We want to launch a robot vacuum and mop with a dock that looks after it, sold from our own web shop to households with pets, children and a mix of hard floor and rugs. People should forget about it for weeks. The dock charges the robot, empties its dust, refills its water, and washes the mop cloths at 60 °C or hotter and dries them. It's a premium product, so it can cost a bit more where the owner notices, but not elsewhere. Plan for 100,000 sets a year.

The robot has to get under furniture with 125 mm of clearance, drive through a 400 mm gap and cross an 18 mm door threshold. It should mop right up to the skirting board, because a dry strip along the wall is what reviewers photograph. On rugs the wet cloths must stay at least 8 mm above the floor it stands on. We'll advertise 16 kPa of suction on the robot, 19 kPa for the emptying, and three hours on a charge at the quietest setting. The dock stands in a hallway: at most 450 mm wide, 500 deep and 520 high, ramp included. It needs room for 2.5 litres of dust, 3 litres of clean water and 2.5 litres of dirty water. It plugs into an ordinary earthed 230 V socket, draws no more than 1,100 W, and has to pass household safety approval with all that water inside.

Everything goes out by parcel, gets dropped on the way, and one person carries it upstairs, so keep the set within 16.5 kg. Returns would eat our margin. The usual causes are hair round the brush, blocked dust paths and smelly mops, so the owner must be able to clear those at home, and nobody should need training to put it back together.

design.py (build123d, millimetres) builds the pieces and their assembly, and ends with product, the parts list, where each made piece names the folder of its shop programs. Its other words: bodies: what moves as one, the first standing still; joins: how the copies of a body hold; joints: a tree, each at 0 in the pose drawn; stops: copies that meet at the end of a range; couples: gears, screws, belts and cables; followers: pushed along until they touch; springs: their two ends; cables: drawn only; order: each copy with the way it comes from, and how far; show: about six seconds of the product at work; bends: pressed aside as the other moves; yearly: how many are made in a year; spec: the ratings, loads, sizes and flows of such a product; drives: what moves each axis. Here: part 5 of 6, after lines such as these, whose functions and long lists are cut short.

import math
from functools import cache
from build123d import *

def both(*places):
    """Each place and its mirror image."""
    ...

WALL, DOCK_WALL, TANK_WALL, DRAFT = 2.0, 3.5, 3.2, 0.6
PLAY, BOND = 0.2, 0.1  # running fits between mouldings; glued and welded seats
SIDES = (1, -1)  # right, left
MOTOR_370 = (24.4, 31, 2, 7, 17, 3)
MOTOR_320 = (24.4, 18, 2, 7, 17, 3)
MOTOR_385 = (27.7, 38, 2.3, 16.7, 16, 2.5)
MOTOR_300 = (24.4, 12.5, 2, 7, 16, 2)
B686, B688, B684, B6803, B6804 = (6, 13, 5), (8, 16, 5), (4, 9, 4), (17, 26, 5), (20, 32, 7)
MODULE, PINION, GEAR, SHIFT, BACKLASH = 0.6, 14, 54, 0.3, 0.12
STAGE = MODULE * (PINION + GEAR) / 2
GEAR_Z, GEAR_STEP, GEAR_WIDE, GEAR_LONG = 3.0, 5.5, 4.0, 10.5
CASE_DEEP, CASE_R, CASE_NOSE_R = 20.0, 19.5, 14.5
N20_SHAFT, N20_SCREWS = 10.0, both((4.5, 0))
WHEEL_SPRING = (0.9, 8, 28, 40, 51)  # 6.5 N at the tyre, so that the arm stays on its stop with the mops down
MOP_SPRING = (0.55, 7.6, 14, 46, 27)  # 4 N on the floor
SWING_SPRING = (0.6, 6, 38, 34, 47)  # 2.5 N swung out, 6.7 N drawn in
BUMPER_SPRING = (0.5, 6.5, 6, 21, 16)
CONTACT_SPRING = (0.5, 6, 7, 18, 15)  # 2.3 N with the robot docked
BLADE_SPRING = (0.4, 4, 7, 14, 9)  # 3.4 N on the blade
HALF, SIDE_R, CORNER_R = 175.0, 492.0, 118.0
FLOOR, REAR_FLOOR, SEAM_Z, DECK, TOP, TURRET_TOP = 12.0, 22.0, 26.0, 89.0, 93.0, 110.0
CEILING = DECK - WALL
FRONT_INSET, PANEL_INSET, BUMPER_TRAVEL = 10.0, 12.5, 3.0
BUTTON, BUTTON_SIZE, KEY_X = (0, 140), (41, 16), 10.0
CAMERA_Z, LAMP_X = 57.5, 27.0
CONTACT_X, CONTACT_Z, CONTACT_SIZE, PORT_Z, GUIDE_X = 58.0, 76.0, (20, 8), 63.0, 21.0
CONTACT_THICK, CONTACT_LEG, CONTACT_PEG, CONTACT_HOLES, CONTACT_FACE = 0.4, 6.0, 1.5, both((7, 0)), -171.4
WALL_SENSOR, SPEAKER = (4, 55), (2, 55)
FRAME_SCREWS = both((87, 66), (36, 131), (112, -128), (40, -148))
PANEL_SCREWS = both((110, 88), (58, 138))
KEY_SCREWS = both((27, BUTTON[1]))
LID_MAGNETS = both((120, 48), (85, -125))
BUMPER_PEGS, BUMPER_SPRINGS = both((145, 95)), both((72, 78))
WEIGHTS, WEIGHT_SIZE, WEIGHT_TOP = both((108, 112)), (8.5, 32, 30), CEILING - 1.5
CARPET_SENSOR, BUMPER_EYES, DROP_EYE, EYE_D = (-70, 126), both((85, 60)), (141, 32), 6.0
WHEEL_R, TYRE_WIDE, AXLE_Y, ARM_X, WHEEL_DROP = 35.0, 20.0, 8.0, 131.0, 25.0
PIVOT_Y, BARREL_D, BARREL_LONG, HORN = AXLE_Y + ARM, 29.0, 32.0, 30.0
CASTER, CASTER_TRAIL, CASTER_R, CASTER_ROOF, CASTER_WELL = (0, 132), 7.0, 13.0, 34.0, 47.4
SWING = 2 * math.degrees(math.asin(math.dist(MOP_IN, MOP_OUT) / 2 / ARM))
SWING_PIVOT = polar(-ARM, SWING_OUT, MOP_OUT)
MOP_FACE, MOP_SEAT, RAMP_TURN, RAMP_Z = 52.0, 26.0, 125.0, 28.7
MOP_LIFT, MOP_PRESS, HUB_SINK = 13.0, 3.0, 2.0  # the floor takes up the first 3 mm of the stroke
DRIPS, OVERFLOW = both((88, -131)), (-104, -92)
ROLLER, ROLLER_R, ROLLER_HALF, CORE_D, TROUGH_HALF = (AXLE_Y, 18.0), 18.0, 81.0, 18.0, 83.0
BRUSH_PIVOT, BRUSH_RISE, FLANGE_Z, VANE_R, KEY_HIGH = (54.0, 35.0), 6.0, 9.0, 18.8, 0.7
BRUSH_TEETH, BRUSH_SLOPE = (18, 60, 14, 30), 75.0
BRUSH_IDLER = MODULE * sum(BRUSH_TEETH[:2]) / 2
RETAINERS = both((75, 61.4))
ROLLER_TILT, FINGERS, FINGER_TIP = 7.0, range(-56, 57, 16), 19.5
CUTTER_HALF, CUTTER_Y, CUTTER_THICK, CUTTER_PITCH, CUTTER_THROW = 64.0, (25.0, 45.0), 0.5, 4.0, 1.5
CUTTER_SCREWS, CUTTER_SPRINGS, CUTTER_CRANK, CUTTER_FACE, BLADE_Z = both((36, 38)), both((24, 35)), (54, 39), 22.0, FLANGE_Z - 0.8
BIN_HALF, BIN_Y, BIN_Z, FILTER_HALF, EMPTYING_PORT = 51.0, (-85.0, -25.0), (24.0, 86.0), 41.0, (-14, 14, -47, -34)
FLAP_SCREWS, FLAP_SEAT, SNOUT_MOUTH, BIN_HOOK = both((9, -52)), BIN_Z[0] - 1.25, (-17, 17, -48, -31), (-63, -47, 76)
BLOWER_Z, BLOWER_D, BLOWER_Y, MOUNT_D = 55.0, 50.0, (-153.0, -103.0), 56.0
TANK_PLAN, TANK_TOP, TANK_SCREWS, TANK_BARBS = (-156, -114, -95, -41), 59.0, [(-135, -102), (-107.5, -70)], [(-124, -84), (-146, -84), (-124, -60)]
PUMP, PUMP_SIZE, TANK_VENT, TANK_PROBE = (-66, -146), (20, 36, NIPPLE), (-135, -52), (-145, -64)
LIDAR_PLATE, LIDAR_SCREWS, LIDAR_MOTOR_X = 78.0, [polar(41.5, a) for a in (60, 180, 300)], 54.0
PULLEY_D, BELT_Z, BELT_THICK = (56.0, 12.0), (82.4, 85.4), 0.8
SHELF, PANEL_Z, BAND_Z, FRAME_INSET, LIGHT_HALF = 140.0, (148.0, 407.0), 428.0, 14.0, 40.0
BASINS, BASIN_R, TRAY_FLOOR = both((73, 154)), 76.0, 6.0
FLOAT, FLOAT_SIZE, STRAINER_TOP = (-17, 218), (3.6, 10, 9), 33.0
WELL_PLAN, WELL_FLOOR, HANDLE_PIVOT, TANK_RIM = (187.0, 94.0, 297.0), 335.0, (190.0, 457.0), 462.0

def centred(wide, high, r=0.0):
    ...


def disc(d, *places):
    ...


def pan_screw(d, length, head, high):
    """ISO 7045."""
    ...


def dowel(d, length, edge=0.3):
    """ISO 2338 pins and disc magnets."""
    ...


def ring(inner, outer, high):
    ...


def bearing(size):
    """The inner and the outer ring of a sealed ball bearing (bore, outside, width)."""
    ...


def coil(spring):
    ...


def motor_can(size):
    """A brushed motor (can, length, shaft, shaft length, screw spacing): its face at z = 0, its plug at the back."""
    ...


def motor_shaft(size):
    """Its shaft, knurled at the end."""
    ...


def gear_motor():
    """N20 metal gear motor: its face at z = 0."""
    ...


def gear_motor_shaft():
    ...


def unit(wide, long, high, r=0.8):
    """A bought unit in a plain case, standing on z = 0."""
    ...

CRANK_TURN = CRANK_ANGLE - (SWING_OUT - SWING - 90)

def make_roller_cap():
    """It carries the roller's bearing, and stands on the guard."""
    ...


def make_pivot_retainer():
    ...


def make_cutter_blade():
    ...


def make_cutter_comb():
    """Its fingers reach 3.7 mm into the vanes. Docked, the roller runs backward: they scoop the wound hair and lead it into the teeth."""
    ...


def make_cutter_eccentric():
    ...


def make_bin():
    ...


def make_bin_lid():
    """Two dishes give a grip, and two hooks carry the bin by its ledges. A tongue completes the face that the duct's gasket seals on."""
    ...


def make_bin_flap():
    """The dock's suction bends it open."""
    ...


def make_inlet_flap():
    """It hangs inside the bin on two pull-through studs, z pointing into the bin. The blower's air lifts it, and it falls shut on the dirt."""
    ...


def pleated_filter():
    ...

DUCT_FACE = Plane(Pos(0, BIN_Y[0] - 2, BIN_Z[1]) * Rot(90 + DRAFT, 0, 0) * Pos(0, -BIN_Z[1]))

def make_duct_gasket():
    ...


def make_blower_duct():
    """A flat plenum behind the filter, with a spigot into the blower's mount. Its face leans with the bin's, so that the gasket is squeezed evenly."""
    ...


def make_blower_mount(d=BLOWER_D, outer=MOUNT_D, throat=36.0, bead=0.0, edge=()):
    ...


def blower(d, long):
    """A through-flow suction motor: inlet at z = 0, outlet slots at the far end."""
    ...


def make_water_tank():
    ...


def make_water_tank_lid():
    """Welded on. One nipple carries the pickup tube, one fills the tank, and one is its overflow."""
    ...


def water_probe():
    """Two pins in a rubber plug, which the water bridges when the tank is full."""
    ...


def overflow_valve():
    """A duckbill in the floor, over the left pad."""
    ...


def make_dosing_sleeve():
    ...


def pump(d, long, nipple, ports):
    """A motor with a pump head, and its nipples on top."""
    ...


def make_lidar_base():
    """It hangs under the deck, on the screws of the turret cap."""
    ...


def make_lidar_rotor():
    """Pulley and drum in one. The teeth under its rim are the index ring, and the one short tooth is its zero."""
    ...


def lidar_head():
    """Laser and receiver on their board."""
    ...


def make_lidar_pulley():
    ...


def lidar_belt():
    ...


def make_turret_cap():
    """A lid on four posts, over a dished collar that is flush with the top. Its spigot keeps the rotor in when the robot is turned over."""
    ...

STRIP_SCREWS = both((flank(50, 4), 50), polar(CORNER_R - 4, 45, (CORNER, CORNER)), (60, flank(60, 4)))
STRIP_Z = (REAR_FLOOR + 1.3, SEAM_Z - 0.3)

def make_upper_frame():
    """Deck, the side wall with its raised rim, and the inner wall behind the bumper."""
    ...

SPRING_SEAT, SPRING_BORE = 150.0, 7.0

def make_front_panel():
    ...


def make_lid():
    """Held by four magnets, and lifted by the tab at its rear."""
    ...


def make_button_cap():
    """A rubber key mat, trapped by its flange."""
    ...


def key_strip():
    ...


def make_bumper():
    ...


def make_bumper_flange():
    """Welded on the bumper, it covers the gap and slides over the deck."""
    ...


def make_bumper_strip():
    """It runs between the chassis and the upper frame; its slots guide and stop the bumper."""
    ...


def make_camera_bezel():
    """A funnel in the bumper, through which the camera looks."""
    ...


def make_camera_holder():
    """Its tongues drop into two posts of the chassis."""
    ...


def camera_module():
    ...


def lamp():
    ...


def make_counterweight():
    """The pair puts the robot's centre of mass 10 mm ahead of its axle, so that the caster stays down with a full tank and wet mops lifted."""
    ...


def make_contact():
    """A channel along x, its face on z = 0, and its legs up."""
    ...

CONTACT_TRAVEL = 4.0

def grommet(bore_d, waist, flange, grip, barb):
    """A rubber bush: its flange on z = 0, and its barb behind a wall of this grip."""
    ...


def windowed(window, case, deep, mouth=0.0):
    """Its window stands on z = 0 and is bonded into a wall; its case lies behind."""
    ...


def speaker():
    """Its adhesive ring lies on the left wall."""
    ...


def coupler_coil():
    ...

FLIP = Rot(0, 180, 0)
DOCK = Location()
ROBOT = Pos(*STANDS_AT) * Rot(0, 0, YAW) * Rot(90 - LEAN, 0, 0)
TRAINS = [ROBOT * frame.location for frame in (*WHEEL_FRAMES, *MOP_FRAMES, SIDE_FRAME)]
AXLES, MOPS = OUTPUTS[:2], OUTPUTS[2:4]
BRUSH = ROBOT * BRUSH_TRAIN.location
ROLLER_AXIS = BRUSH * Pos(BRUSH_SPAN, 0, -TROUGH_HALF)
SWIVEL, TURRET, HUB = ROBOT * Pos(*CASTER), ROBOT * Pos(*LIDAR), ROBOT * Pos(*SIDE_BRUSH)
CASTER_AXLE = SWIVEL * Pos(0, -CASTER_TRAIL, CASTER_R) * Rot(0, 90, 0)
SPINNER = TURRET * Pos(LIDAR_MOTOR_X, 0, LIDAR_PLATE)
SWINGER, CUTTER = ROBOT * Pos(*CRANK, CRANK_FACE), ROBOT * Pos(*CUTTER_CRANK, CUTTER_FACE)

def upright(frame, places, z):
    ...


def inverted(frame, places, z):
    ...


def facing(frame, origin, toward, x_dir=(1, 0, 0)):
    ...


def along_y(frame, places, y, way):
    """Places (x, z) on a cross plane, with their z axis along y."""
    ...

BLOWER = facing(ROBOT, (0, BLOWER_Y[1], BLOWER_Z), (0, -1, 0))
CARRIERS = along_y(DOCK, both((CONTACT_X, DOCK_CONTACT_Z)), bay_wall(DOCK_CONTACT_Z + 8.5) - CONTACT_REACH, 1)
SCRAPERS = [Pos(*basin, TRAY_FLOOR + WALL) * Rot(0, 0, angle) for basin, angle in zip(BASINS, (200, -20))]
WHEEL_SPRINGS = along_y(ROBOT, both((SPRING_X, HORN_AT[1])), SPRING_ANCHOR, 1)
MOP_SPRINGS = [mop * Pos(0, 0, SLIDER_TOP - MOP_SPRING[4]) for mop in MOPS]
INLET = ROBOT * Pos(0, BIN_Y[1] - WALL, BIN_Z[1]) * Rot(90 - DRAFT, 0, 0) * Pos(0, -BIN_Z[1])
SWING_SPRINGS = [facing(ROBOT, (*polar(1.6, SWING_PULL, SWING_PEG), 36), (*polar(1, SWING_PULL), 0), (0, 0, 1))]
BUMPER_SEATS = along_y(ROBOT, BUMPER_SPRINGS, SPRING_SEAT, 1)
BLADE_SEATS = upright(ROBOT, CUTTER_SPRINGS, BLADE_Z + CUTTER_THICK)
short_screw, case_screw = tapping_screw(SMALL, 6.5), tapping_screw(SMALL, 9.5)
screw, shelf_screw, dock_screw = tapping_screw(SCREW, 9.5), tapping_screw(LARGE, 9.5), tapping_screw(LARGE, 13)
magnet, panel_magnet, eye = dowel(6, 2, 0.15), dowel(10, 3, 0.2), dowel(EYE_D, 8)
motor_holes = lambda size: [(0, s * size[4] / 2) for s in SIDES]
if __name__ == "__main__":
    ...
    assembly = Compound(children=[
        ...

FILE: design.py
        ROLLER_AXIS * Pos(0, 0, -89.8) * bearing(B684)[1],  # Stub bearing outer-1
        ROBOT * make_roller_cap(),  # Roller cap-1
        *[place * make_pivot_retainer() for place in upright(ROBOT, RETAINERS, BRUSH_PIVOT[1] + 3.2)],  # Pivot retainer
        *[place * screw for place in upright(ROBOT, RETAINERS, BRUSH_PIVOT[1] + 3.2 + WALL)],  # Retainer screw
        *[place * coil(BLADE_SPRING) for place in BLADE_SEATS],  # Blade spring
        ROBOT * Pos(0, 0, BLADE_Z) * make_cutter_blade(),  # Cutter blade-1
        ROBOT * Pos(0, 0, BLADE_Z - CUTTER_THICK) * make_cutter_comb(),  # Cutter comb-1
        *[place * short_screw for place in inverted(ROBOT, CUTTER_SCREWS, BLADE_Z - CUTTER_THICK)],  # Cutter screw
        ROBOT * Pos(*CUTTER_CRANK) * make_cutter_eccentric(),  # Cutter eccentric-1
        CUTTER * FLIP * gear_motor(),  # Cutter motor-1
        CUTTER * FLIP * gear_motor_shaft(),  # Cutter motor shaft-1

        ROBOT * make_bin(),  # Bin-1
        ROBOT * make_bin_lid(),  # Bin lid-1
        ROBOT * Pos(0, 0, BIN_Z[0] - 1.5) * make_bin_flap(),  # Bin flap-1
        INLET * make_inlet_flap(),  # Inlet flap-1
        *[place * ring(2.7, 6, 0.5) for place in inverted(ROBOT, FLAP_SCREWS, FLAP_SEAT)],  # Flap washer
        *[place * short_screw for place in inverted(ROBOT, FLAP_SCREWS, FLAP_SEAT - 0.5)],  # Flap screw
        ROBOT * pleated_filter(),  # Filter-1
        ROBOT * DUCT_FACE.offset(-3).location * make_duct_gasket(),  # Duct gasket-1
        ROBOT * make_blower_duct(),  # Blower duct-1
        BLOWER * blower(BLOWER_D, BLOWER_Y[1] - BLOWER_Y[0]),  # Blower-1
        *[BLOWER * place * make_blower_mount() for place in (Pos(), Pos(0, 0, BLOWER_Y[1] - BLOWER_Y[0]) * FLIP)],  # Blower mount
        ROBOT * make_water_tank(),  # Water tank-1
        ROBOT * make_water_tank_lid(),  # Water tank lid-1
        *[place * screw for place in upright(ROBOT, TANK_SCREWS, TANK_TOP + WALL)],  # Tank screw
        ROBOT * Pos(*TANK_VENT, TANK_TOP + WALL) * grommet(1.6, 4.2, 7, WALL, 0.5),  # Tank vent-1
        ROBOT * Pos(*TANK_PROBE, TANK_TOP + WALL) * water_probe(),  # Water probe-1
        ROBOT * Pos(*OVERFLOW, REAR_FLOOR + WALL) * overflow_valve(),  # Overflow valve-1
        ROBOT * Pos(*PUMP, REAR_FLOOR + WALL) * pump(*PUMP_SIZE, 3),  # Dosing pump-1
        ROBOT * Pos(*PUMP, REAR_FLOOR + WALL) * make_dosing_sleeve(),  # Dosing sleeve-1

        ROBOT * make_upper_frame(),  # Upper frame-1
        *[place * screw for place in inverted(ROBOT, FRAME_SCREWS, CEILING - 14)],  # Frame screw
        *[place * make_counterweight() for place in upright(ROBOT, WEIGHTS, WEIGHT_TOP - WEIGHT_SIZE[2])],  # Counterweight
        *[place * ring(5.3, 10, 1) for place in inverted(ROBOT, WEIGHTS, WEIGHT_TOP - WEIGHT_SIZE[2])],  # Weight washer
        *[place * shelf_screw for place in inverted(ROBOT, WEIGHTS, WEIGHT_TOP - WEIGHT_SIZE[2] - 1)],  # Weight screw
        ROBOT * make_front_panel(),  # Front panel-1
        *[place * screw for place in inverted(ROBOT, PANEL_SCREWS, DECK - 8)],  # Panel screw
        ROBOT * make_button_cap(),  # Button cap-1
        ROBOT * Pos(*BUTTON, CEILING - 4) * key_strip(),  # Key strip-1
        *[place * short_screw for place in inverted(ROBOT, KEY_SCREWS, CEILING - 5.6)],  # Key screw
        ROBOT * make_lid(),  # Lid-1
        *[place * magnet for z in (DECK - 2, DECK) for place in upright(ROBOT, LID_MAGNETS, z)],  # Lid magnet
        along_y(ROBOT, [(0, CONTACT_Z)], 3 - HALF, -1)[0] * windowed(centred(32 - BOND, 8 - BOND, 2), centred(36, 11, 1), 8),  # Dock receiver-1
        *[place * make_contact() for place in along_y(ROBOT, both((CONTACT_X, CONTACT_Z)), CONTACT_FACE, 1)],  # Contact
        along_y(ROBOT, [(0, PORT_Z)], 2.6 - HALF, -1)[0] * windowed(disc(11 - BOND), disc(14), 9, 7.2),  # Refill valve-1
        facing(ROBOT, (HALF - 2.6, *WALL_SENSOR), (1, 0, 0), (0, 1, 0)) * windowed(centred(12 - BOND, 14 - BOND, 1), centred(15, 18, 1), 8),  # Wall sensor-1
        *[place * eye for place in along_y(ROBOT, BUMPER_EYES, SPRING_SEAT - 1.5, 1)],  # Bumper sensor
        ROBOT * speaker(),  # Speaker-1
        ROBOT * make_bumper(),  # Bumper-1
        ROBOT * make_bumper_flange(),  # Bumper flange-1
        ROBOT * make_bumper_strip(),  # Bumper strip-1
        *[place * case_screw for place in inverted(ROBOT, STRIP_SCREWS, STRIP_Z[0])],  # Strip screw
        *[place * coil(BUMPER_SPRING) for place in BUMPER_SEATS],  # Bumper spring
        ROBOT * make_camera_bezel(),  # Camera bezel-1
        ROBOT * make_camera_holder(),  # Camera holder-1
        ROBOT * camera_module(),  # Camera-1
        *[ROBOT * Pos(s * LAMP_X, 0) * lamp() for s in SIDES],  # Lamp

        TURRET * make_lidar_base(),  # Lidar base-1
        TURRET * Pos(0, 0, LIDAR_PLATE + WALL - B6804[2]) * bearing(B6804)[0],  # Lidar bearing inner-1
        TURRET * Pos(0, 0, LIDAR_PLATE + WALL - B6804[2]) * bearing(B6804)[1],  # Lidar bearing outer-1
        TURRET * make_lidar_rotor(),  # Lidar rotor-1
        TURRET * lidar_head(),  # Lidar head-1
        TURRET * Pos(0, 0, LIDAR_PLATE - 6) * coupler_coil(),  # Coupler coil-1
        TURRET * Pos(0, 0, LIDAR_PLATE - 3.9) * dowel(6, 13.9),  # Coupler core-1
        TURRET * Pos(0, -PULLEY_D[0] / 2 + 1, LIDAR_PLATE + WALL) * unit(4, 3, 1.2),  # Index sensor-1
        SPINNER * motor_can(MOTOR_300),  # Lidar motor-1
        SPINNER * motor_shaft(MOTOR_300),  # Lidar motor shaft-1
        *[place * pan_screw(2, 4, 4, 1.6) for place in upright(SPINNER, motor_holes(MOTOR_300), WALL)],  # Lidar motor screw
        TURRET * Pos(LIDAR_MOTOR_X, 0) * make_lidar_pulley(),  # Lidar pulley-1
        TURRET * lidar_belt(),  # Lidar belt-1
        TURRET * make_turret_cap(),  # Turret cap-1
        *[place * screw for place in inverted(TURRET, LIDAR_SCREWS, LIDAR_PLATE)],  # Lidar screw
    ])


# ---------------------------------------------------------------- the product


def spot(frame, x=0.0, y=0.0, z=0.0):
    return [round(c, 4) for c in (frame * Pos(x, y, z)).position]


def way(frame, x=0.0, y=0.0, z=0.0):
    return [round(c, 6) for c in (frame * Pos(x, y, z)).position - frame.position]


def copies(name, count, first=1):
    return [f"{name}-{first + k}" for k in range(count)]


def one(*names):
    return [f"{name}-1" for name in names]


def made(material, finish, *names, **more):
    return {name: {"folder": name.lower().replace(" ", "_"), "material": material, "finish": finish, **more} for name in names}


def bought(what, *names, **more):
    return {name: {"bought": what, **more} for name in names}


def fitting(what, name, grams, finish="black plastic", **more):
    return bought(what, name, grams=grams, finish=finish, **more)


def motor(what, name, grams, size=None):
    """A can motor of this size, or an N20."""
    d, deep, places = (size[5], 4, [(0, s * size[4] / 2) for s in SIDES]) if size else (1.6, 2.6, N20_SCREWS)
    holes = [{"male": False, "d": d, "pitch": {1.6: 0.35, 2: 0.4, 2.5: 0.45, 3: 0.5}[d], "from": [*place, 0], "to": [*place, -deep]} for place in places]
    return {**fitting(what, name, grams, "zinc steel", threads=holes), **bought(what, f"{name} shaft", finish="steel", material="stainless steel 420")}


def put(names, frame=DOCK, toward=(0, 0, 1), travel=40):
    return {"put": names if isinstance(names, list) else [names], "from": way(frame, *toward), "travel": travel}


def group(name, first, *steps):
    return {"group": name, "steps": [{"put": [first]}, *steps]}


def hinge(name, on, frame, axis=(0, 0, 1), **more):
    return {"name": name, "type": "hinge", "on": on, "moves": name, "at": spot(frame), "axis": way(frame, *axis), **more}


def slide(name, on, frame, axis, travel, **more):
    return {**hinge(name, on, frame, axis, range=travel, **more), "type": "slide"}


def stops(joint, *ends):
    return [{"joint": joint, "at": at, "between": list(pair)} for at, *pair in ends]


def spring(copy, start, end, frame, size):
    return {"copy": copy, "from": [start, spot(frame)], "to": [end, spot(frame, z=size[4])]}


def cable(d, frame, body, *points, finish="black rubber"):
    """Through points (x, y, z) of a frame; a point that begins with a body's name moves with that body."""
    owners = [p[0] if len(p) == 4 else body for p in points]
    path = [Vector(*p[-3:]) for p in points]
    steps = [(b - a).normalized() for a, b in zip(path, path[1:])]
    headings = [(a + b).normalized() for a, b in zip(steps[:1] + steps, steps + steps[-1:])]
    return {"d": d, "finish": finish, "through": [[owner, spot(frame, *p), way(frame, *h)] for owner, p, h in zip(owners, path, headings)]}


def landing():
    start, end = Plane(ROBOT), Plane(Rot(0, 0, 180))
    axis = (end.x_dir - start.x_dir).cross(end.y_dir - start.y_dir).normalized()
    a, b = (d - axis * d.dot(axis) for d in (start.x_dir, end.x_dir))
    angle = math.atan2(a.cross(b).dot(axis), a.dot(b)) % math.tau
    x, _, z = start.origin
    shift = Vector(-x, (x * axis.X + z * axis.Z) / axis.Y, -z)
    return start.origin + shift / 2 + axis.cross(shift) / (2 * math.tan(angle / 2)), axis, math.degrees(angle)


UP, DOWN, AHEAD, ASTERN = (0, 0, 1), (0, 0, -1), (0, 1, 0), (0, -1, 0)
HANDS, TANKS, TANK_FITTINGS = ("right", "left"), ("Waste", "Clean"), (("Float valve", "Tank magnet"), ("Tank valve",))
DRIVEN = ("right wheel", "left wheel", "right mop", "left mop", "side brush")
CARRIED_BY, FORWARD = ("right arm", "left arm", "swing", "robot", "robot"), (-1, 1, 1, -1, -1)
CASES = one("Right wheel arm", "Left wheel arm") + copies("Mop case", 2) + one("Side case")
LIDS = copies("Wheel arm lid", 2) + one("Swing lid", "Mop lid", "Side lid")
CANS, SHAFTS = copies("Drive motor", 4) + one("Side motor"), copies("Drive motor shaft", 4) + one("Side motor shaft")
OUTPUT_GEARS = copies("Axle gear", 2) + one("Right lift sleeve", "Left lift sleeve", "Side gear")
RIMS, CAPS = one("Swinging rim", "Disc rim"), one("Right wheel cap", "Left wheel cap")
LANDING_AT, LANDING_AXIS, LANDING_TURN = landing()

SHELL, DARK, BLACK, METALLIC, GEARS = "#3b3c3f plastic", "#2c2d30 plastic", "#121213 plastic", "#6c6d70 paint", "white plastic"
pieces = {
    **made("ABS V0", DARK, "Dock base", "Bay liner", "Tower shell", "Rear cover"),
    **made("ABS V0", BLACK, "Shelf", "Inner frame", "Bag housing", "Tank well", "Dryer duct", "Contact housing", "Contact carrier"),
    **made("PC-ABS V0", BLACK, "Fan housing"),
    **made("ABS", METALLIC, "Dock panel", "Top band"),
    **made("ABS", "#505154 plastic", "Ramp"),
    **made("ABS", BLACK, "Base plate", "Chamber cover", "Waste tank", "Waste lid", "Clean tank", "Clean lid", "Nozzle block"),
    **made("PC-ABS", BLACK, "Waste handle", "Clean handle", "Wash jet"),
    **made("PP", DARK, "Wash tray"),
    **made("PP", BLACK, "Strainer", "Washboard"),
    **made("acetal (POM)", BLACK, "Tray scraper"),
    **made("PC", "white plastic", "Light bar"),
    **made("PVC", "grey plastic", "Riser", "Bag pipe"),
    **made("rubber EPDM", "black rubber", "Fan mount", "Blower mount", "Port boot", "Pump sleeve", "Dosing sleeve", "Pipe sleeve"),
    **made("silicone", "grey rubber", "Bin flap", "Inlet flap"),
    **made("silicone", "#3b3c3f rubber", "Button cap"),
    **made("foam", "black", "Chamber gasket", "Duct gasket", "Tank gasket"),  # closed-cell EPDM sponge
    **made("foam", "black", "Motor filter"),
    **made("phosphor bronze", "nickel", "Contact", "Ribbed contact"),
    **made("stainless steel 304", "stainless steel", "Contact spring", "Wheel spring", "Mop spring", "Swing spring", "Bumper spring", "Blade spring", "Axle", "Caster stem", "Caster pin"),
    **made("mild steel S235", "zinc steel", "Counterweight"),
    **made("cold-heading steel C10C", "nickel", "Mop stem"),
    **made("stainless steel 420", "stainless steel", "Cutter blade", "Cutter comb"),
    **made("FR4", "green", "Main board", "Dock board"),
    **made("PC-ABS V0", DARK, "Chassis"),
    **made("ABS", "#424346 paint", "Front panel", "Lid"),
    **made("ABS", SHELL, "Upper frame", "Bumper", "Bumper flange", "Bumper strip"),
    **made("ABS", DARK, "Bottom cover", "Right wheel cap", "Left wheel cap", "Wheel", "Mop disc", "Brush frame", "Brush guard", "Roller core", "Blower duct"),
    **made("PC-ABS", BLACK, "Turret cap", "Camera bezel", "Camera holder", "Lidar base", "Lidar rotor"),
    **made("PC", "clear", "Bin", "Bin lid"),
    **made("PP", "white plastic", "Water tank", "Water tank lid"),
    **made("PA6-GF30", BLACK, "Right wheel arm", "Left wheel arm", "Wheel arm lid", "Mop case", "Mop lid", "Swing lid", "Swing bracket", "Side case", "Side lid", "Brush case", "Brush case lid", "Caster fork"),
    **made("PA6", BLACK, "Caster wheel", "Side brush"),
    **made("acetal (POM)", GEARS, "Pinion", "Gear", "Axle gear", "Right lift sleeve", "Left lift sleeve", "Side gear", "Brush pinion", "Brush idler", "Roller gear"),
    **made("acetal (POM)", GEARS, "Swing crank", "Cutter eccentric", "Lidar pulley", "Roller cap", "Pivot retainer", "Lift slider"),
    **made("TPE", "black rubber", "Tyre"),
    **made("TPE", "black rubber", "Bellows", flexible=True),  # drawn at its free length, which the bin folds up by 0.6 mm
    **made("TPE", "grey rubber", "Roller sleeve", "Guard lip", "Disc rim"),
    "Swinging rim": {"folder": "disc_rim", "material": "TPE", "finish": "#a3238e rubber"},
    **made("fabric", "white", "Mop pad", "Pad backing", "Hook tape"),
    **bought("TAPPING 2.2x6.5", "Scraper screw", material="stainless steel A2", finish="stainless steel"),
    **bought("TAPPING 2.2x6.5", "Carrier screw", "Flap screw", "Cover screw", "Brush case screw", "Cutter screw", "Key screw"),
    **bought("TAPPING 2.2x9.5", "Case screw", "Hub screw", "Brush lid screw", "Strip screw"),
    **bought("TAPPING 2.9x9.5", "Dock board screw", "Board screw", "Cap screw", "Bracket screw", "Retainer screw", "Tank screw", "Frame screw", "Panel screw", "Lidar screw", "Plate screw", "Hatch screw"),
    **bought("TAPPING 3.5x9.5", "Shelf screw", "Unit screw", "Weight screw"),
    **bought("TAPPING 3.5x13", "Base screw", "Fan screw", "Front screw", "Rear screw"),
    **bought("TAPPING 3.5x13", "Post screw", material="stainless steel A2", finish="stainless steel"),
    # The motors' screws come with a locking patch
    **bought("ISO7045 M3x5", "Motor screw"),
    **bought("ISO7045 M2.5x5", "Brush motor screw"),
    **bought("ISO7045 M2x4", "Lidar motor screw"),
    **bought("ISO7045 M1.6x4", "Gear motor screw"),
    **bought("ISO7089 M5", "Weight washer"),
    **bought("ISO7089 M2.5", "Scraper washer", "Carrier washer", "Flap washer", material="stainless steel A2", finish="stainless steel"),
    **bought("ISO2338 3x16", "Gear pin", "Side pin", "Idler pin"),
    **bought("slotted spring pin 2 x 14 to ISO 8752", "Cross pin", finish="blackened steel", material="spring steel"),
    **bought("MAGNET 4x2", "Lift magnet"),
    **bought("shoulder rivet 5 x 2.7 with semi-tubular shank 3 x 4.5", "Handle rivet", material="stainless steel A2", finish="stainless steel", set=True),
    **bought("ISO2338 4x8", "Swing pin"),
    **bought("ISO2338 4x18", "Stub pin"),
    **bought("ORING 4x0.8", "Caster clip"),
    **bought("MAGNET 6x2", "Lid magnet", "Disc magnet", "Tank magnet"),
    **bought("MAGNET 10x3", "Panel magnet"),
    **bought("FOOT 12x3", "Foot"),
    # These four run in dust or splash, and are sealed
    **bought("BEARING 686 2RS", "Axle bearing inner", "Axle bearing outer"),
    **bought("BEARING 6803 2RS", "Mop bearing inner", "Mop bearing outer"),
    **bought("BEARING 688 2RS", "Roller bearing inner", "Roller bearing outer"),
    **bought("BEARING 684 2RS", "Stub bearing inner", "Stub bearing outer"),
    # The lidar's is open and lightly oiled, with no rubbing seal: it drags 0.5 of the drive's 2.3 mN m
    **bought("BEARING 6804", "Lidar bearing inner", "Lidar bearing outer"),
    **motor("370 DC motor 12 V 11000 rpm 5 mNm with Hall encoder and knurled shaft", "Drive motor", 56, MOTOR_370),
    **motor("320 DC motor 12 V 10000 rpm 1 mNm with knurled shaft", "Side motor", 30, MOTOR_320),
    **motor("385 DC motor 12 V 9000 rpm 10 mNm with knurled shaft", "Brush motor", 76, MOTOR_385),
    **motor("300 DC motor 5 V 1700 rpm 0.5 mNm with knurled shaft", "Lidar motor", 20, MOTOR_300),
    **motor("N20 gear motor 12 V 298:1 50 rpm", "Swing motor", 10),
    **motor("N20 gear motor 12 V 30:1 400 rpm", "Cutter motor", 10),
    **fitting("brushless suction blower 14.4 V 40 W 16 kPa with driver", "Blower", 180),
    **fitting("Li-ion pack 4S2P 14.4 V 5200 mAh with protection board and thermistor", "Battery", 420, "blue plastic"),
    **fitting("three-way battery blade socket 10 A", "Battery socket", 1),
    **fitting("membrane vent plug 4 mm", "Tank vent", 0.1, "grey rubber", material="silicone"),
    **fitting("peristaltic pump 12 V 2 W with two outlets", "Dosing pump", 45, "white plastic"),
    **fitting("HEPA H11 filter cassette 82 x 60 x 12 with edge seal", "Filter", 18, "white plastic"),
    **fitting("laser triangulation head 5 V", "Lidar head", 26),
    **fitting("rotary power coupler with optical link 5 V", "Coupler coil", 5, "copper"),
    **fitting("rotary power coupler with optical link 5 V", "Coupler core", 2),
    **fitting("elastic flat belt 3 x 0.8", "Lidar belt", 1, "black rubber", material="rubber"),  # drawn as fitted, stretched by 8%
    **fitting("camera and line laser module with vision processor and 2.4 GHz radio 5 V", "Camera", 24),
    **fitting("LED lamp 5 V 0.3 W", "Lamp", 2, "white plastic"),
    **fitting("two-key switch strip", "Key strip", 3, "green"),
    **fitting("speaker 8 ohm 1 W with adhesive ring", "Speaker", 6),
    **fitting("infrared cliff sensor 3.3 V", "Cliff sensor", 2),
    **fitting("ultrasonic floor sensor 300 kHz", "Carpet sensor", 3),
    **fitting("infrared distance sensor 3.3 V", "Wall sensor", 3),
    **fitting("infrared homing receiver and sender 38 kHz", "Dock receiver", 4),
    **bought("reflective optical switch 6 mm", "Drop sensor", "Bumper sensor", "Chamber switch", grams=0.5, finish="black plastic"),
    **fitting("reflective optical switch 4 mm", "Swing sensor", 0.1),
    **fitting("reflective optical switch, surface mount", "Index sensor", 0.03),
    **fitting("Hall switch 3.3 V", "Lift sensor", 0.5),
    **fitting("self-closing refill valve", "Refill valve", 3),
    **fitting("drawn cup roller clutch 6 x 10 x 8, knurled for plastic housings, 0.9 N m", "Lift clutch", 2, "steel", material="bearing steel 100Cr6"),
    **fitting("two-pin water level probe in a 4 mm plug", "Water probe", 0.3, "grey rubber", material="silicone"),
    **fitting("duckbill relief valve 0.1 bar", "Overflow valve", 0.4, "grey rubber", material="silicone"),
    **fitting("nylon bristle tuft", "Tuft", 0.4, "#3a3a3c plastic", material="PA6"),
    **fitting("through-flow vacuum fan 230 V 1000 W 19 kPa with thermal fuse", "Emptying fan", 1250, "zinc steel"),
    **fitting("potted IPX4 power unit 230 V to 20 V 3 A, with fuse, cord clamp and three relays", "Power unit", 260),
    **fitting("flow heater 230 V 1000 W with 80 C thermostat and thermal fuse", "Water heater", 280, "aluminium"),
    **fitting("PTC dryer 230 V 60 W with fan and thermal fuse", "Dryer", 150),
    **fitting("diaphragm water pump 20 V 6 W with two-way valve, anti-siphon check and 0.5 bar relief valve", "Wash pump", 130, "white plastic"),
    **fitting("diaphragm air pump 20 V 6 W with 10 kPa relief valve", "Air pump", 115, "white plastic"),
    **fitting("infrared homing beacon and receiver 38 kHz 5 V", "Beacon", 14),
    **fitting("LED strip 5 V 0.5 W", "Light strip", 2, "white plastic"),
    **fitting("capacitive level sensor 5 V", "Level sensor", 2),
    **fitting("potted Hall switch 5 V", "Hall switch", 0.5),
    **fitting("magnetic ring float 10 x 9", "Float", 0.4, material="PP"),
    **fitting("five-way keyed socket", "Well socket", 1),
    **fitting("float shut-off valve for 13 mm pipe", "Float valve", 8, "white plastic", material="PP"),
    **fitting("self-closing tank valve 10.6 mm", "Tank valve", 2, "white plastic", material="acetal (POM)"),
    **fitting("silicone hose elbow 4 mm", "Nozzle elbow", 1, "white rubber", material="silicone"),
    **fitting("spring band clip for 6 mm hose", "Hose clip", 0.2, "stainless steel", material="stainless steel 304", flexible=True),
    **fitting("self-adhesive EPDM sponge strip 1.8 x 2", "Duct seal", 1, "black rubber", material="foam"),
    **fitting("nylon sealing washer 3.6 x 7.2 x 1", "Post washer", 0.04, "white plastic", material="PA6"),
    **fitting("dust bag 3 l with collar", "Dust bag", 40, "white", material="fabric"),
    **fitting("PVC solvent-weld elbow 32 mm", "Elbow", 36, "grey plastic", material="PVC"),
    **fitting("EPDM port seal 12.4 x 16", "Tank port", 1, "black rubber", material="rubber EPDM"),
    **fitting("cord bush 6.4 x 12", "Cord bush", 1, "black rubber", material="rubber"),
    **fitting("earthed mains plug 230 V 10 A on 1.5 m cord", "Mains plug", 130),
}


def train_body(n):
    """What stands still in a gear train."""
    return [CASES[n], LIDS[n], CANS[n], *copies("Motor screw", 2, 2 * n + 1), *copies("Gear pin", 2, 2 * n + 1), *copies("Case screw", 4, 4 * n + 1)]


def mop_body(k):
    return train_body(k + 1) + [f"{name}-{k}" for name in ("Mop bearing outer", "Mop spring", "Lift sensor")]


bodies = {
    "dock": one("Dock base"),
    "robot": [
        *one("Chassis", "Battery", "Battery socket", "Tank vent", "Water probe", "Overflow valve", "Dosing sleeve", "Bottom cover", "Carpet sensor", "Main board", "Right wheel cap", "Left wheel cap", "Swing pin", "Swing spring", "Swing bracket", "Swing motor", "Side pin"),
        *one("Duct gasket", "Blower duct", "Blower", "Water tank", "Water tank lid", "Dosing pump", "Upper frame", "Front panel", "Button cap", "Key strip", "Dock receiver", "Refill valve"),
        *one("Wall sensor", "Speaker", "Camera holder", "Camera", "Lidar base", "Lidar bearing outer", "Coupler coil", "Index sensor", "Lidar motor", "Lidar belt", "Turret cap"),
        *[c for name in ("Wheel spring", "Drop sensor", "Bracket screw", "Swing sensor", "Pivot retainer", "Retainer screw", "Blower mount", "Tank screw") for c in copies(name, 2)],
        *[c for name in ("Key screw", "Bumper sensor", "Bumper spring", "Lamp", "Lidar motor screw", "Gear motor screw", "Counterweight", "Weight washer", "Weight screw") for c in copies(name, 2)],
        *[c for name in ("Cover screw", "Cliff sensor", "Board screw", "Panel screw", "Lid magnet") for c in copies(name, 4)],
        *copies("Cap screw", 6), *copies("Frame screw", 8), *copies("Lidar screw", 3), *copies("Contact", 2), *mop_body(2), *train_body(4),
    ],
    "swing": mop_body(1),
    "swing crank": one("Swing crank", "Swing motor shaft"),
    "side brush": one("Side gear", "Side brush", "Hub screw") + copies("Tuft", 3),
    "caster": one("Caster fork", "Caster stem", "Caster clip", "Caster pin"),
    "caster wheel": one("Caster wheel"),
    "brush frame": [
        *one("Brush frame", "Brush guard", "Guard lip", "Bellows", "Brush case", "Brush case lid", "Brush motor", "Idler pin", "Roller bearing outer", "Stub bearing outer", "Roller cap", "Cutter comb", "Cutter motor"),
        *copies("Brush case screw", 2), *copies("Brush lid screw", 3), *copies("Brush motor screw", 2), *copies("Cutter screw", 2), *copies("Blade spring", 2), *copies("Gear motor screw", 2, 3),
    ],
    "roller": one("Roller gear", "Roller core", "Roller sleeve", "Stub pin", "Roller bearing inner", "Stub bearing inner"),
    "roller idler": one("Brush idler"),
    "roller rotor": one("Brush pinion", "Brush motor shaft"),
    "cutter": one("Cutter eccentric", "Cutter motor shaft"),
    "blade": one("Cutter blade"),
    "lidar": one("Lidar rotor", "Lidar head", "Lidar bearing inner", "Coupler core"),
    "lidar rotor": one("Lidar pulley", "Lidar motor shaft"),
    "bumper": one("Bumper", "Bumper flange", "Bumper strip", "Camera bezel") + copies("Strip screw", 6),
    "lid": one("Lid") + copies("Lid magnet", 4, 5),
    "bin": one("Bin", "Bin lid", "Bin flap", "Inlet flap", "Filter") + copies("Flap screw", 2) + copies("Flap washer", 2),
    "dock panel": one("Dock panel") + copies("Panel magnet", 4, 5),
    "float": one("Float"),
}
WELDED = {
    "Bay liner-1": one("Nozzle block") + copies("Contact housing", 2) + copies("Wash jet", 2),
    "Water tank-1": one("Water tank lid"),
    "Bumper-1": one("Bumper flange"),
}

GLUED = {
    "Base plate-1": one("Duct seal") + copies("Foot", 4),
    "Dock base-1": one("Hall switch"),
    "Bay liner-1": one("Beacon"),
    "Elbow-1": one("Riser", "Bag pipe"),
    "Bag housing-1": one("Light bar") + copies("Panel magnet", 4) + copies("Chamber switch", 2),
    "Waste tank-1": one("Tank magnet"),
    "Light bar-1": one("Light strip"),
    "Chamber cover-1": one("Chamber gasket"),
    "Dock panel-1": copies("Panel magnet", 4, 5),
    "Tank well-1": [*one("Top band", "Well socket"), "Hall switch-2", *copies("Level sensor", 2), *copies("Tank port", 3)],
    "Chassis-1": one("Carpet sensor", "Battery socket") + copies("Cliff sensor", 4),
    "Upper frame-1": one("Speaker", "Dock receiver", "Refill valve", "Wall sensor") + copies("Bumper sensor", 2) + copies("Contact", 2) + copies("Lid magnet", 4),
    "Lid-1": copies("Lid magnet", 4, 5),
    "Bumper-1": one("Camera bezel"),
    "Camera holder-1": one("Camera") + copies("Lamp", 2),
    "Blower duct-1": one("Duct gasket"),
    "Swing bracket-1": copies("Swing sensor", 2),
    "Side brush-1": copies("Tuft", 3),
    "Lidar base-1": one("Coupler coil", "Index sensor"),
    "Lidar head-1": one("Lidar rotor", "Coupler core"),
}
# Pins and bearings that are pressed into plastic are shut in by shoulders and lids too
PRESSED = {
    "Dock base-1": one("Ramp", "Port boot"),  # the ramp lies on the floor, and pushes off its two pegs by hand
    "Pump sleeve-1": one("Shelf", "Wash pump"),
    "Pump sleeve-2": one("Shelf", "Air pump"),
    "Pipe sleeve-1": one("Dock base", "Riser"),
    "Pipe sleeve-2": one("Bag housing", "Bag pipe"),
    "Nozzle block-1": one("Nozzle elbow"),
    "Waste tank-1": one("Float valve"),
    "Clean tank-1": one("Tank valve"),
    "Bag housing-1": one("Dust bag", "Motor filter", "Chamber gasket"),  # the bag, the filter and the cover pull off by hand
    "Emptying fan-1": copies("Fan mount", 2),
    "Fan housing-1": ["Fan mount-2"],
    "Tower shell-1": one("Cord bush"),
    "Chassis-1": one("Swing pin", "Overflow valve"),
    "Bin-1": one("Inlet flap"),
    "Dosing sleeve-1": one("Chassis", "Dosing pump"),
    "Water tank lid-1": one("Tank vent", "Water probe"),
    "Caster fork-1": one("Caster stem", "Caster pin"),
    "Swing crank-1": one("Swing motor shaft"),
    "Side case-1": one("Side pin"),
    "Brush frame-1": one("Bellows"),
    "Brush case-1": one("Idler pin", "Roller bearing outer"),
    "Brush pinion-1": one("Brush motor shaft"),
    "Roller gear-1": one("Roller bearing inner"),
    "Roller core-1": one("Roller sleeve", "Stub pin"),
    "Stub pin-1": one("Stub bearing inner"),
    "Roller cap-1": one("Stub bearing outer"),
    "Cutter eccentric-1": one("Cutter motor shaft"),
    "Blower-1": copies("Blower mount", 2),
    "Blower mount-1": one("Blower duct"),
    "Lidar base-1": one("Lidar bearing outer"),
    "Lidar rotor-1": one("Lidar bearing inner"),
    "Lidar pulley-1": one("Lidar motor shaft"),
}
SNAPPED = {"Brush frame-1": one("Brush guard"), "Bin-1": one("Bin lid")}
RESTING = {"Dock base-1": one("Wash tray"), "Wash tray-1": one("Strainer", "Washboard")}
CLAMPED = {"Wash pump-1": copies("Hose clip", 3), "Water heater-1": copies("Hose clip", 3, 4)}
joins = [[c, host, how] for how, table in (("weld", WELDED), ("glue", GLUED), ("press", PRESSED), ("snap", SNAPPED), ("rests", RESTING), ("clamp", CLAMPED)) for host, guests in table.items() for c in guests]
joins += [[*one("Guard lip", "Brush guard"), "overmould"]]

FRAME_PIVOT, FLOAT_RISE = ROBOT * Pos(0, *BRUSH_PIVOT), STRAINER_TOP - TRAY_FLOOR - 2 * WALL - FLOAT_SIZE[2]
joints = [
    {"name": "travel", "type": "turn-slide", "on": "dock", "moves": "robot", "at": list(LANDING_AT), "axis": [0, -1, 0], "about": list(LANDING_AXIS),
     "range": {"slide": [0, 800], "turn": [0, LANDING_TURN]}, "loose": True, "after": {"travel.slide": 400}},
    hinge("swing", "robot", ROBOT * Pos(*SWING_PIVOT, MOP_FACE - CASE_DEEP), range=[-SWING, 0]),
    hinge("swing crank", "robot", SWINGER, DOWN, range=[0, CRANK_TURN]),
    hinge("caster", "robot", SWIVEL * Pos(0, 0, CASTER_ROOF + 5), holds_by="load"),
    hinge("caster wheel", "caster", CASTER_AXLE, DOWN),
    hinge("brush frame", "robot", FRAME_PIVOT, (-1, 0, 0), range=[0, BRUSH_RISE], holds_by="load"),
    hinge("roller", "brush frame", ROLLER_AXIS),
    hinge("roller idler", "brush frame", BRUSH * Pos(BRUSH_IDLER, 0, 10)),
    hinge("roller rotor", "brush frame", BRUSH),
    hinge("cutter", "brush frame", CUTTER),
    slide("blade", "brush frame", ROBOT * Pos(0, CUTTER_SCREWS[0][1], FLANGE_Z), (1, 0, 0), [-CUTTER_THROW, CUTTER_THROW]),
    hinge("lidar", "robot", TURRET * Pos(0, 0, LIDAR_PLATE)),
    hinge("lidar rotor", "robot", SPINNER),
    # The bumper also cocks on its pegs when it is hit at one corner
    slide("bumper", "robot", ROBOT * Pos(0, BUMPER_PEGS[0][1], STRIP_Z[0]), ASTERN, [0, BUMPER_TRAVEL]),
    slide("lid", "robot", ROBOT * Pos(0, 0, DECK), UP, [0, 150], loose=True),
    slide("bin", "robot", ROBOT * Pos(0, sum(BIN_Y) / 2, BIN_Z[1]), UP, [0, 75], comes_out=True, holds_by=one("Duct gasket", "Bin"), after={"lid": 150}),
    slide("dock panel", "dock", Pos(0, FRAME_INSET, PANEL_Z[1]), ASTERN, [0, 12], loose=True),
    slide("float", "dock", Pos(*FLOAT, TRAY_FLOOR + WALL), UP, [0, FLOAT_RISE], holds_by="load"),
]
limits = [
    *stops("bumper", (0, "Bumper strip-1", "Chassis-1"), (BUMPER_TRAVEL, "Bumper strip-1", "Chassis-1")),
    *stops("brush frame", (0, "Brush frame-1", "Chassis-1"), (BRUSH_RISE, "Brush frame-1", "Upper frame-1")),
    *stops("swing", (0, "Swing lid-1", "Chassis-1"), (-SWING, "Swing lid-1", "Chassis-1")),
    *stops("float", (0, "Float-1", "Wash tray-1"), (FLOAT_RISE, "Float-1", "Strainer-1")),
]
couples = [
    {"follows": "roller idler", "drive": "roller", "ratio": -BRUSH_TEETH[3] / BRUSH_TEETH[2], "between": one("Brush idler", "Roller gear")},
    {"follows": "roller rotor", "drive": "roller idler", "ratio": -BRUSH_TEETH[1] / BRUSH_TEETH[0], "between": one("Brush pinion", "Brush idler")},
    {"follows": "lidar rotor", "drive": "lidar", "between": one("Lidar pulley", "Lidar rotor"), "belt": "Lidar belt-1"},
]
followers = [
    {"joint": "swing", "between": one("Mop case", "Swing crank"), "toward": 1},
    {"joint": "blade", "between": one("Cutter blade", "Cutter eccentric"), "pushed": True},
]
springs = [spring("Swing spring-1", "swing", "robot", SWING_SPRINGS[0], SWING_SPRING)]
drives = [
    {"joint": "roller", "by": one("Brush motor", "Brush motor shaft"), "rated": 0.06, "peak": 0.18, "speed": 7500},
    {"joint": "cutter", "by": one("Cutter motor", "Cutter motor shaft"), "rated": 0.015, "peak": 0.05, "speed": 2400},
    {"joint": "swing crank", "by": one("Swing motor", "Swing motor shaft"), "rated": 0.1, "peak": 0.4, "speed": 300},
    {"joint": "lidar", "by": one("Lidar motor", "Lidar motor shaft"), "rated": 0.002, "peak": 0.006, "speed": 2160},
]

# What the right and the left side have alike
for k, (hand, tank, s) in enumerate(zip(HANDS, TANKS, SIDES), 1):
    mine = lambda *names: [f"{name}-{k}" for name in names]
    vessel = tank.lower()
    bodies |= {
        f"{hand} arm": train_body(k - 1) + mine("Axle bearing outer"),
        f"{hand} wheel": mine("Axle gear", "Axle", "Wheel", "Tyre", "Axle bearing inner"),
        f"{hand} mop": [OUTPUT_GEARS[k + 1], *mine("Mop bearing inner")],
        f"{hand} lift": [RIMS[k - 1], *mine("Mop stem", "Cross pin", "Mop disc", "Disc magnet", "Hook tape", "Pad backing", "Mop pad")],
        f"{hand} slider": mine("Lift slider", "Lift clutch", "Lift magnet"),
        f"{hand} contact": mine("Contact carrier", "Ribbed contact", "Carrier washer", "Carrier screw"),
        f"{hand} scraper": mine("Tray scraper"),
        f"{vessel} tank": one(f"{tank} tank", f"{tank} lid", *TANK_FITTINGS[k - 1]) + mine("Tank gasket") + copies("Handle rivet", 2, 2 * k - 1),
        f"{vessel} handle": one(f"{tank} handle"),
    }
    joins += [[*mine(a, b), "press"] for a, b in (("Axle gear", "Axle"), ("Wheel", "Axle"), ("Axle bearing inner", "Axle"), ("Cross pin", "Mop stem"), ("Lift clutch", "Lift slider"), ("Lift magnet", "Lift slider"))]
    joins += [[*mine(a), b, "press"] for a, b in (("Axle bearing outer", CASES[k - 1]), ("Mop bearing inner", OUTPUT_GEARS[k + 1]), ("Mop bearing outer", LIDS[k + 1]))]
    joins += [[*mine("Tank gasket"), f"{tank} tank-1", "press"]]  # the lid pulls off by hand, for filling and emptying
    joins += [[*mine("Mop pad", "Pad backing"), "sew"], [*mine("Hook tape", "Mop disc"), "glue"]]
    joins += [[*mine("Pad backing", "Hook tape"), "glue"]]  # hooks in loops, which peel apart by hand
    joins += [[*mine(a, b), "glue"] for a, b in (("Lift sensor", "Mop case"), ("Disc magnet", "Mop disc"), ("Ribbed contact", "Contact carrier"))]
    joins += [[*mine("Tank gasket"), f"{tank} lid-1", "glue"], [*mine("Drop sensor"), CAPS[k - 1], "glue"], *[[c, f"{tank} tank-1", "stake"] for c in copies("Handle rivet", 2, 2 * k - 1)]]
    joins += [[*mine("Tyre", "Wheel"), "overmould"], [RIMS[k - 1], *mine("Mop disc"), "overmould"], [*mine("Disc magnet", "Mop stem"), "magnet"]]
    joints += [
        hinge(f"{hand} arm", "robot", TRAINS[k - 1] * Pos(0, 0, -BARREL_LONG / 2), (0, 0, -s), range=[0, WHEEL_DROP]),
        {**hinge(f"{hand} lift", f"{hand} mop", MOPS[k - 1] * Pos(0, 0, RAMP_Z), (0, 0, s), range={"turn": [0, RAMP_TURN], "slide": sorted([0, -s * MOP_LIFT])}), "type": "turn-slide"},
        slide(f"{hand} slider", CARRIED_BY[k + 1], MOPS[k - 1], DOWN, [0, MOP_LIFT]),
        slide(f"{hand} contact", "dock", CARRIERS[k - 1], UP, [0, CONTACT_TRAVEL]),
        hinge(f"{hand} scraper", "dock", SCRAPERS[k - 1]),
        slide(f"{vessel} tank", "dock", Pos(s * 95, HANDLE_PIVOT[0], WELL_FLOOR), UP, [0, 150], comes_out=True),
        hinge(f"{vessel} handle", f"{vessel} tank", Pos(s * 95, *HANDLE_PIVOT), (1, 0, 0), range=[0, 90], holds_by="hand"),
    ]
    limits += stops(f"{hand} arm", (0, CASES[k - 1], "Chassis-1"), (WHEEL_DROP, CASES[k - 1], CAPS[k - 1]))
    limits += stops(f"{hand} lift.turn", *[(end, *mine("Cross pin"), OUTPUT_GEARS[k + 1]) for end in (0, RAMP_TURN)])
    followers += [{"joint": f"{hand} lift.slide", "between": [*mine("Cross pin"), OUTPUT_GEARS[k + 1]], "toward": s}, {"joint": f"{hand} slider", "between": mine("Lift slider", "Mop stem"), "toward": -1}]
    limits += stops(f"{hand} contact", (0, *mine("Carrier washer", "Contact housing")), (CONTACT_TRAVEL, *mine("Contact carrier", "Contact housing")))
    limits += stops(f"{vessel} handle", (0, f"{tank} handle-1", "Tank well-1"), (90, *one(f"{tank} handle", f"{tank} lid")))
    springs += [
        spring(f"Wheel spring-{k}", "robot", f"{hand} arm", WHEEL_SPRINGS[k - 1], WHEEL_SPRING),
        spring(f"Mop spring-{k}", CARRIED_BY[k + 1], f"{hand} slider", MOP_SPRINGS[k - 1], MOP_SPRING),
        spring(f"Bumper spring-{k}", "robot", "bumper", BUMPER_SEATS[k - 1], BUMPER_SPRING),
        spring(f"Blade spring-{k}", "blade", "brush frame", BLADE_SEATS[k - 1], BLADE_SPRING),
        spring(f"Contact spring-{k}", f"{hand} contact", "dock", CARRIERS[k - 1], CONTACT_SPRING),
    ]

# The five gear trains, each of 57.4 to 1
for n, (name, train, on, s) in enumerate(zip(DRIVEN, TRAINS, CARRIED_BY, FORWARD)):
    stages = [f"{name} rotor", f"{name} gear 1", f"{name} gear 2", name]
    wheels = [f"Pinion-{n + 1}", *copies("Gear", 2, 2 * n + 1), OUTPUT_GEARS[n]]
    bodies |= {stages[0]: [wheels[0], SHAFTS[n]], stages[1]: [wheels[1]], stages[2]: [wheels[2]]}
    joins += [[wheels[0], SHAFTS[n], "press"], *[[pin, CASES[n], "press"] for pin in copies("Gear pin", 2, 2 * n + 1)]]
    joints += [hinge(stage, on, train * Pos(k * STAGE, 0, k * GEAR_STEP), (0, 0, s)) for k, stage in enumerate(stages)]
    couples += [{"follows": stages[k], "drive": stages[k + 1], "ratio": -GEAR / PINION, "between": wheels[k : k + 2]} for k in (2, 1, 0)]
    rated, peak, speed = ((0.2, 0.6, 490), (0.2, 0.6, 1080), (0.04, 0.15, 1020))[n // 2]
    drives += [{"joint": name, "by": [CANS[n], SHAFTS[n]], "rated": rated, "peak": peak, "speed": speed}]


def train_group(n, before, after, screws):
    """A gear train, built in its case: the motor, what lies under the gears, the gears, the output and the lid."""
    train, pair = TRAINS[n], lambda name: copies(name, 2, 2 * n + 1)
    gears = [put(c, train) for c in (f"Pinion-{n + 1}", pair("Gear pin"), *pair("Gear"))]
    return group(DRIVEN[n], CASES[n], put([CANS[n], SHAFTS[n]], train, DOWN, 60), put(pair("Motor screw"), train), *before, *gears, *after, put(LIDS[n], train), put(copies("Case screw", screws, 4 * n + 5 - screws), train))


def rings(name, k=1):
    return [f"{name} bearing inner-{k}", f"{name} bearing outer-{k}"]


dock_order = [
    group("plate", "Base plate-1", put("Duct seal-1"), put(copies("Foot", 4), toward=DOWN)),
    group("base", "Dock base-1", put("Hall switch-1", toward=DOWN), put("@plate", toward=DOWN), put(copies("Plate screw", 10), toward=DOWN), put("Pipe sleeve-1")),
    {"put": ["@base"]},
    *[group(f"contact {k}", f"Contact housing-{k}", *[put(f"{name}-{k}", toward=ASTERN) for name in ("Contact spring", "Contact carrier", "Ribbed contact")], *[put(f"Carrier {name}-{k}", toward=AHEAD) for name in ("washer", "screw")]) for k in (1, 2)],
    group("liner", "Bay liner-1", put(one("Nozzle block", "Beacon"), toward=AHEAD), put("Nozzle elbow-1", toward=AHEAD), put(copies("Wash jet", 2), toward=ASTERN), put("@contact 1", toward=ASTERN), put("@contact 2", toward=ASTERN)),
    put("Dryer duct-1", travel=140), put("@liner", travel=140), put(copies("Base screw", 6), travel=140), put("Riser-1"),
    put("Shelf-1", travel=140), put(copies("Shelf screw", 4)),
    put(copies("Pump sleeve", 2), travel=200), put(one("Power unit", "Water heater", "Dryer", "Wash pump", "Air pump", "Dock board"), travel=200), put(copies("Unit screw", 6) + copies("Dock board screw", 4), travel=200), put(copies("Hose clip", 6)),
    group("pipe", "Elbow-1", put("Bag pipe-1", toward=ASTERN)), put("@pipe", travel=100), put("Inner frame-1", travel=200),
    group("fan", "Emptying fan-1", put("Fan mount-1", toward=ASTERN), put("Fan mount-2", toward=AHEAD), put("Fan housing-1", toward=AHEAD, travel=130)),
    group("housing", "Bag housing-1", put([*one("Light bar"), "Pipe sleeve-2", *copies("Chamber switch", 2)], toward=AHEAD), put("Light strip-1", toward=AHEAD), put(copies("Panel magnet", 4), toward=ASTERN),
          put("@fan", toward=AHEAD), put(copies("Fan screw", 4), toward=AHEAD, travel=140)),
    put("@housing", toward=ASTERN, travel=260), put("Tower shell-1", toward=AHEAD, travel=260), put("Cord bush-1", toward=AHEAD), put("Mains plug-1"),
    group("well", "Tank well-1", put(copies("Tank port", 3), travel=140), put("Level sensor-1", toward=ASTERN, travel=25), put(["Level sensor-2", "Hall switch-2", "Well socket-1"], toward=DOWN), put("Top band-1", toward=DOWN, travel=100)),
    put("@well", travel=160), put(copies("Post washer", 4), travel=150), put(copies("Post screw", 4), travel=150), put(copies("Front screw", 4), toward=ASTERN), put(copies("Rear screw", 4), toward=AHEAD),
    put("Rear cover-1", toward=AHEAD), put(copies("Hatch screw", 4), toward=AHEAD),
    put("Motor filter-1", toward=ASTERN, travel=130), put("Dust bag-1", toward=ASTERN, travel=130),
    group("cover", "Chamber cover-1", put("Chamber gasket-1", toward=AHEAD)), put("@cover", toward=ASTERN),
    group("panel", "Dock panel-1", put(copies("Panel magnet", 4, 5), toward=AHEAD, travel=60)), put("@panel", toward=ASTERN, travel=60),
    group("tray", "Wash tray-1", put("Float-1"), put("Strainer-1"), *[put(copies(name, 2)) for name in ("Tray scraper", "Scraper washer", "Scraper screw")], put("Washboard-1")),
    {"put": ["@tray"], "path": [[0, 0, 14.5], [0, -240, 0]]}, {"put": ["Port boot-1"], "path": [[0, 0, 10], [0, -120, 0]]}, put("Ramp-1"),
]
for k, (tank, fittings, s) in enumerate(zip(TANKS, TANK_FITTINGS, SIDES), 1):
    dock_order += [
        group(f"lid {k}", f"{tank} lid-1", put(f"Tank gasket-{k}", toward=DOWN)),
        group(f"tank {k}", f"{tank} tank-1", *[put(name, toward=toward, travel=130) for name, toward in zip(one(*fittings), (UP, DOWN))],
              put(f"{tank} handle-1"), put(f"Handle rivet-{2 * k - 1}", toward=(-s, 0, 0)), put(f"Handle rivet-{2 * k}", toward=(s, 0, 0)), put(f"@lid {k}")),
        put(f"@tank {k}", travel=150),
    ]

modules = []
for k, (axle, mop) in enumerate(zip(AXLES, MOPS), 1):
    modules += [
        group(f"hub {k}", f"Wheel-{k}", put(f"Tyre-{k}", axle), put(f"Axle-{k}", axle, DOWN, 50)),
        train_group(k - 1, [put(rings("Axle", k), axle, DOWN), put(f"@hub {k}", axle, DOWN)], [put(f"Axle gear-{k}", axle)], 4),
        group(f"stem {k}", f"Mop stem-{k}", put(f"Cross pin-{k}", mop, (1, 0, 0))),
        group(f"slider {k}", f"Lift slider-{k}", put(f"Lift clutch-{k}", mop), put(f"Lift magnet-{k}", mop, DOWN)),
        train_group(k + 1, [put(f"Lift sensor-{k}", mop, DOWN), *[put(c, mop, travel=60) for c in (f"Mop spring-{k}", f"@slider {k}")]], [put(f"@stem {k}", mop), put(OUTPUT_GEARS[k + 1], mop), put(rings("Mop", k), mop)], 6 - 2 * k),
        group(f"pad {k}", f"Pad backing-{k}", put(f"Mop pad-{k}", ROBOT, DOWN)),
        group(f"disc {k}", f"Mop disc-{k}", put(RIMS[k - 1], ROBOT), *[put(f"{name}-{k}", ROBOT, DOWN) for name in ("Disc magnet", "Hook tape")], put(f"@pad {k}", ROBOT, DOWN)),
    ]
above = lambda names, travel=100: put(names, ROBOT, UP, travel)
below = lambda names, travel=100: put(names, ROBOT, DOWN, travel)
modules += [
    train_group(4, [put("Side pin-1", TRAINS[4])], [put("Side gear-1", TRAINS[4])], 2),
    group("tufts", "Side brush-1", below(copies("Tuft", 3))),
    group("fork", "Caster fork-1", below("Caster stem-1"), above("Caster clip-1"), below("Caster wheel-1"), put("Caster pin-1", CASTER_AXLE)),
    group("crank", "Swing bracket-1", above(one("Swing motor", "Swing motor shaft")), below(copies("Gear motor screw", 2)), below("Swing crank-1"), above(copies("Swing sensor", 2))),
    group("guard", "Brush guard-1", below("Guard lip-1")),
    group("end cap", "Roller cap-1", put(rings("Stub"), ROLLER_AXIS)),
    group("roller", "Roller core-1", put("Roller sleeve-1", ROLLER_AXIS, travel=170), put("Stub pin-1", ROLLER_AXIS, DOWN), put("@end cap", ROLLER_AXIS, DOWN)),
    group("brush train", "Brush case-1", put(one("Brush motor", "Brush motor shaft"), BRUSH, DOWN), *[put(c, BRUSH) for c in (copies("Brush motor screw", 2), rings("Roller"), "Roller gear-1", "Idler pin-1", "Brush idler-1", "Brush pinion-1", "Brush case lid-1", copies("Brush lid screw", 3))]),
    group("brush", "Brush frame-1", above(one("Cutter motor", "Cutter motor shaft")), put("@brush train", BRUSH, travel=60), put(copies("Brush case screw", 2), BRUSH),
          *[below(c) for c in (copies("Gear motor screw", 2, 3), "Cutter eccentric-1", copies("Blade spring", 2), "Cutter blade-1", "Cutter comb-1", copies("Cutter screw", 2))], put("Bellows-1", ROBOT, ASTERN)),
    group("blower", "Blower-1", put("Blower mount-1", BLOWER, DOWN), put("Blower mount-2", BLOWER), put("Blower duct-1", BLOWER, DOWN), put("Duct gasket-1", BLOWER, DOWN)),
    group("water tank", "Water tank-1", above("Water tank lid-1"), above(one("Tank vent", "Water probe"))),
    group("camera", "Camera holder-1", put(one("Camera") + copies("Lamp", 2), ROBOT, ASTERN)),
    group("scanner", "Lidar base-1", above(rings("Lidar")), above(one("Coupler coil", "Coupler core")), above("Index sensor-1"), below(one("Lidar motor", "Lidar motor shaft")),
          *[above(c) for c in (copies("Lidar motor screw", 2), "Lidar pulley-1", "Lidar rotor-1", "Lidar head-1")], {"put": ["Lidar belt-1"], "in_place": "wound"}),
    group("top", "Upper frame-1", above(copies("Lid magnet", 4)), above("Button cap-1"), above("Front panel-1"), above("Turret cap-1"),
          *[below(c) for c in (copies("Panel screw", 4), "Key strip-1", copies("Key screw", 2), "@scanner", copies("Lidar screw", 3), *[copies(name, 2) for name in ("Counterweight", "Weight washer", "Weight screw")])],
          put(one("Dock receiver", "Refill valve") + copies("Bumper sensor", 2), ROBOT, AHEAD, 15), put(copies("Contact", 2), ROBOT, ASTERN), put("Wall sensor-1", ROBOT, (-1, 0, 0), 15), put("Speaker-1", ROBOT, (1, 0, 0), 15)),
    group("bumper", "Bumper-1", above("Bumper flange-1"), put("Camera bezel-1", ROBOT, AHEAD)),
    group("bin", "Bin-1", below("Bin flap-1"), below(copies("Flap washer", 2)), below(copies("Flap screw", 2)), {"put": ["Inlet flap-1"], "path": [way(ROBOT, 0, -5, 0), way(ROBOT, 0, 0, 60)]}, above("Filter-1"), above("Bin lid-1")),
    group("lid", "Lid-1", below(copies("Lid magnet", 4, 5))),
]
robot_order = group(
    "robot", "Chassis-1", above(copies("Cliff sensor", 4) + one("Carpet sensor", "Swing pin", "Battery socket", "Dosing sleeve", "Overflow valve")), above("Dosing pump-1"),
    above("@brush"), above(copies("Pivot retainer", 2)), above(copies("Retainer screw", 2)),
    *[above(f"@{name}") for name in DRIVEN], below(copies("Case screw", 2, 13) + copies("Case screw", 2, 17)),
    above(CAPS), above(copies("Cap screw", 6) + copies("Drop sensor", 2)), above(copies("Wheel spring", 2)),
    above("Swing spring-1"), above("@crank"), above(copies("Bracket screw", 2)), above("@blower"), above("@water tank"), above(copies("Tank screw", 2)),
    above("Main board-1"), above(copies("Board screw", 4)), above("Bumper strip-1"), above("@camera"), above("@top"), below(copies("Frame screw", 8)),
    put(copies("Bumper spring", 2), ROBOT, AHEAD), put("@bumper", ROBOT, AHEAD, 160), below(copies("Strip screw", 6)),
    below("Battery-1"), below("Bottom cover-1"), below(copies("Cover screw", 4)),
    # What the owner takes out for cleaning goes in last
    {"put": ["@roller"], "turn": {"at": spot(ROBOT, 2 - ROLLER_HALF, *ROLLER), "axis": way(ROBOT, *AHEAD), "angle": ROLLER_TILT}, "path": [way(ROBOT, 6.8, 0, -0.85), way(ROBOT, 0, 0, -60)]},
    below("@guard"), below("@fork"), below("@tufts"), below("Hub screw-1"), below("@disc 1"), below("@disc 2"), above("@bin"), above("@lid"),
)
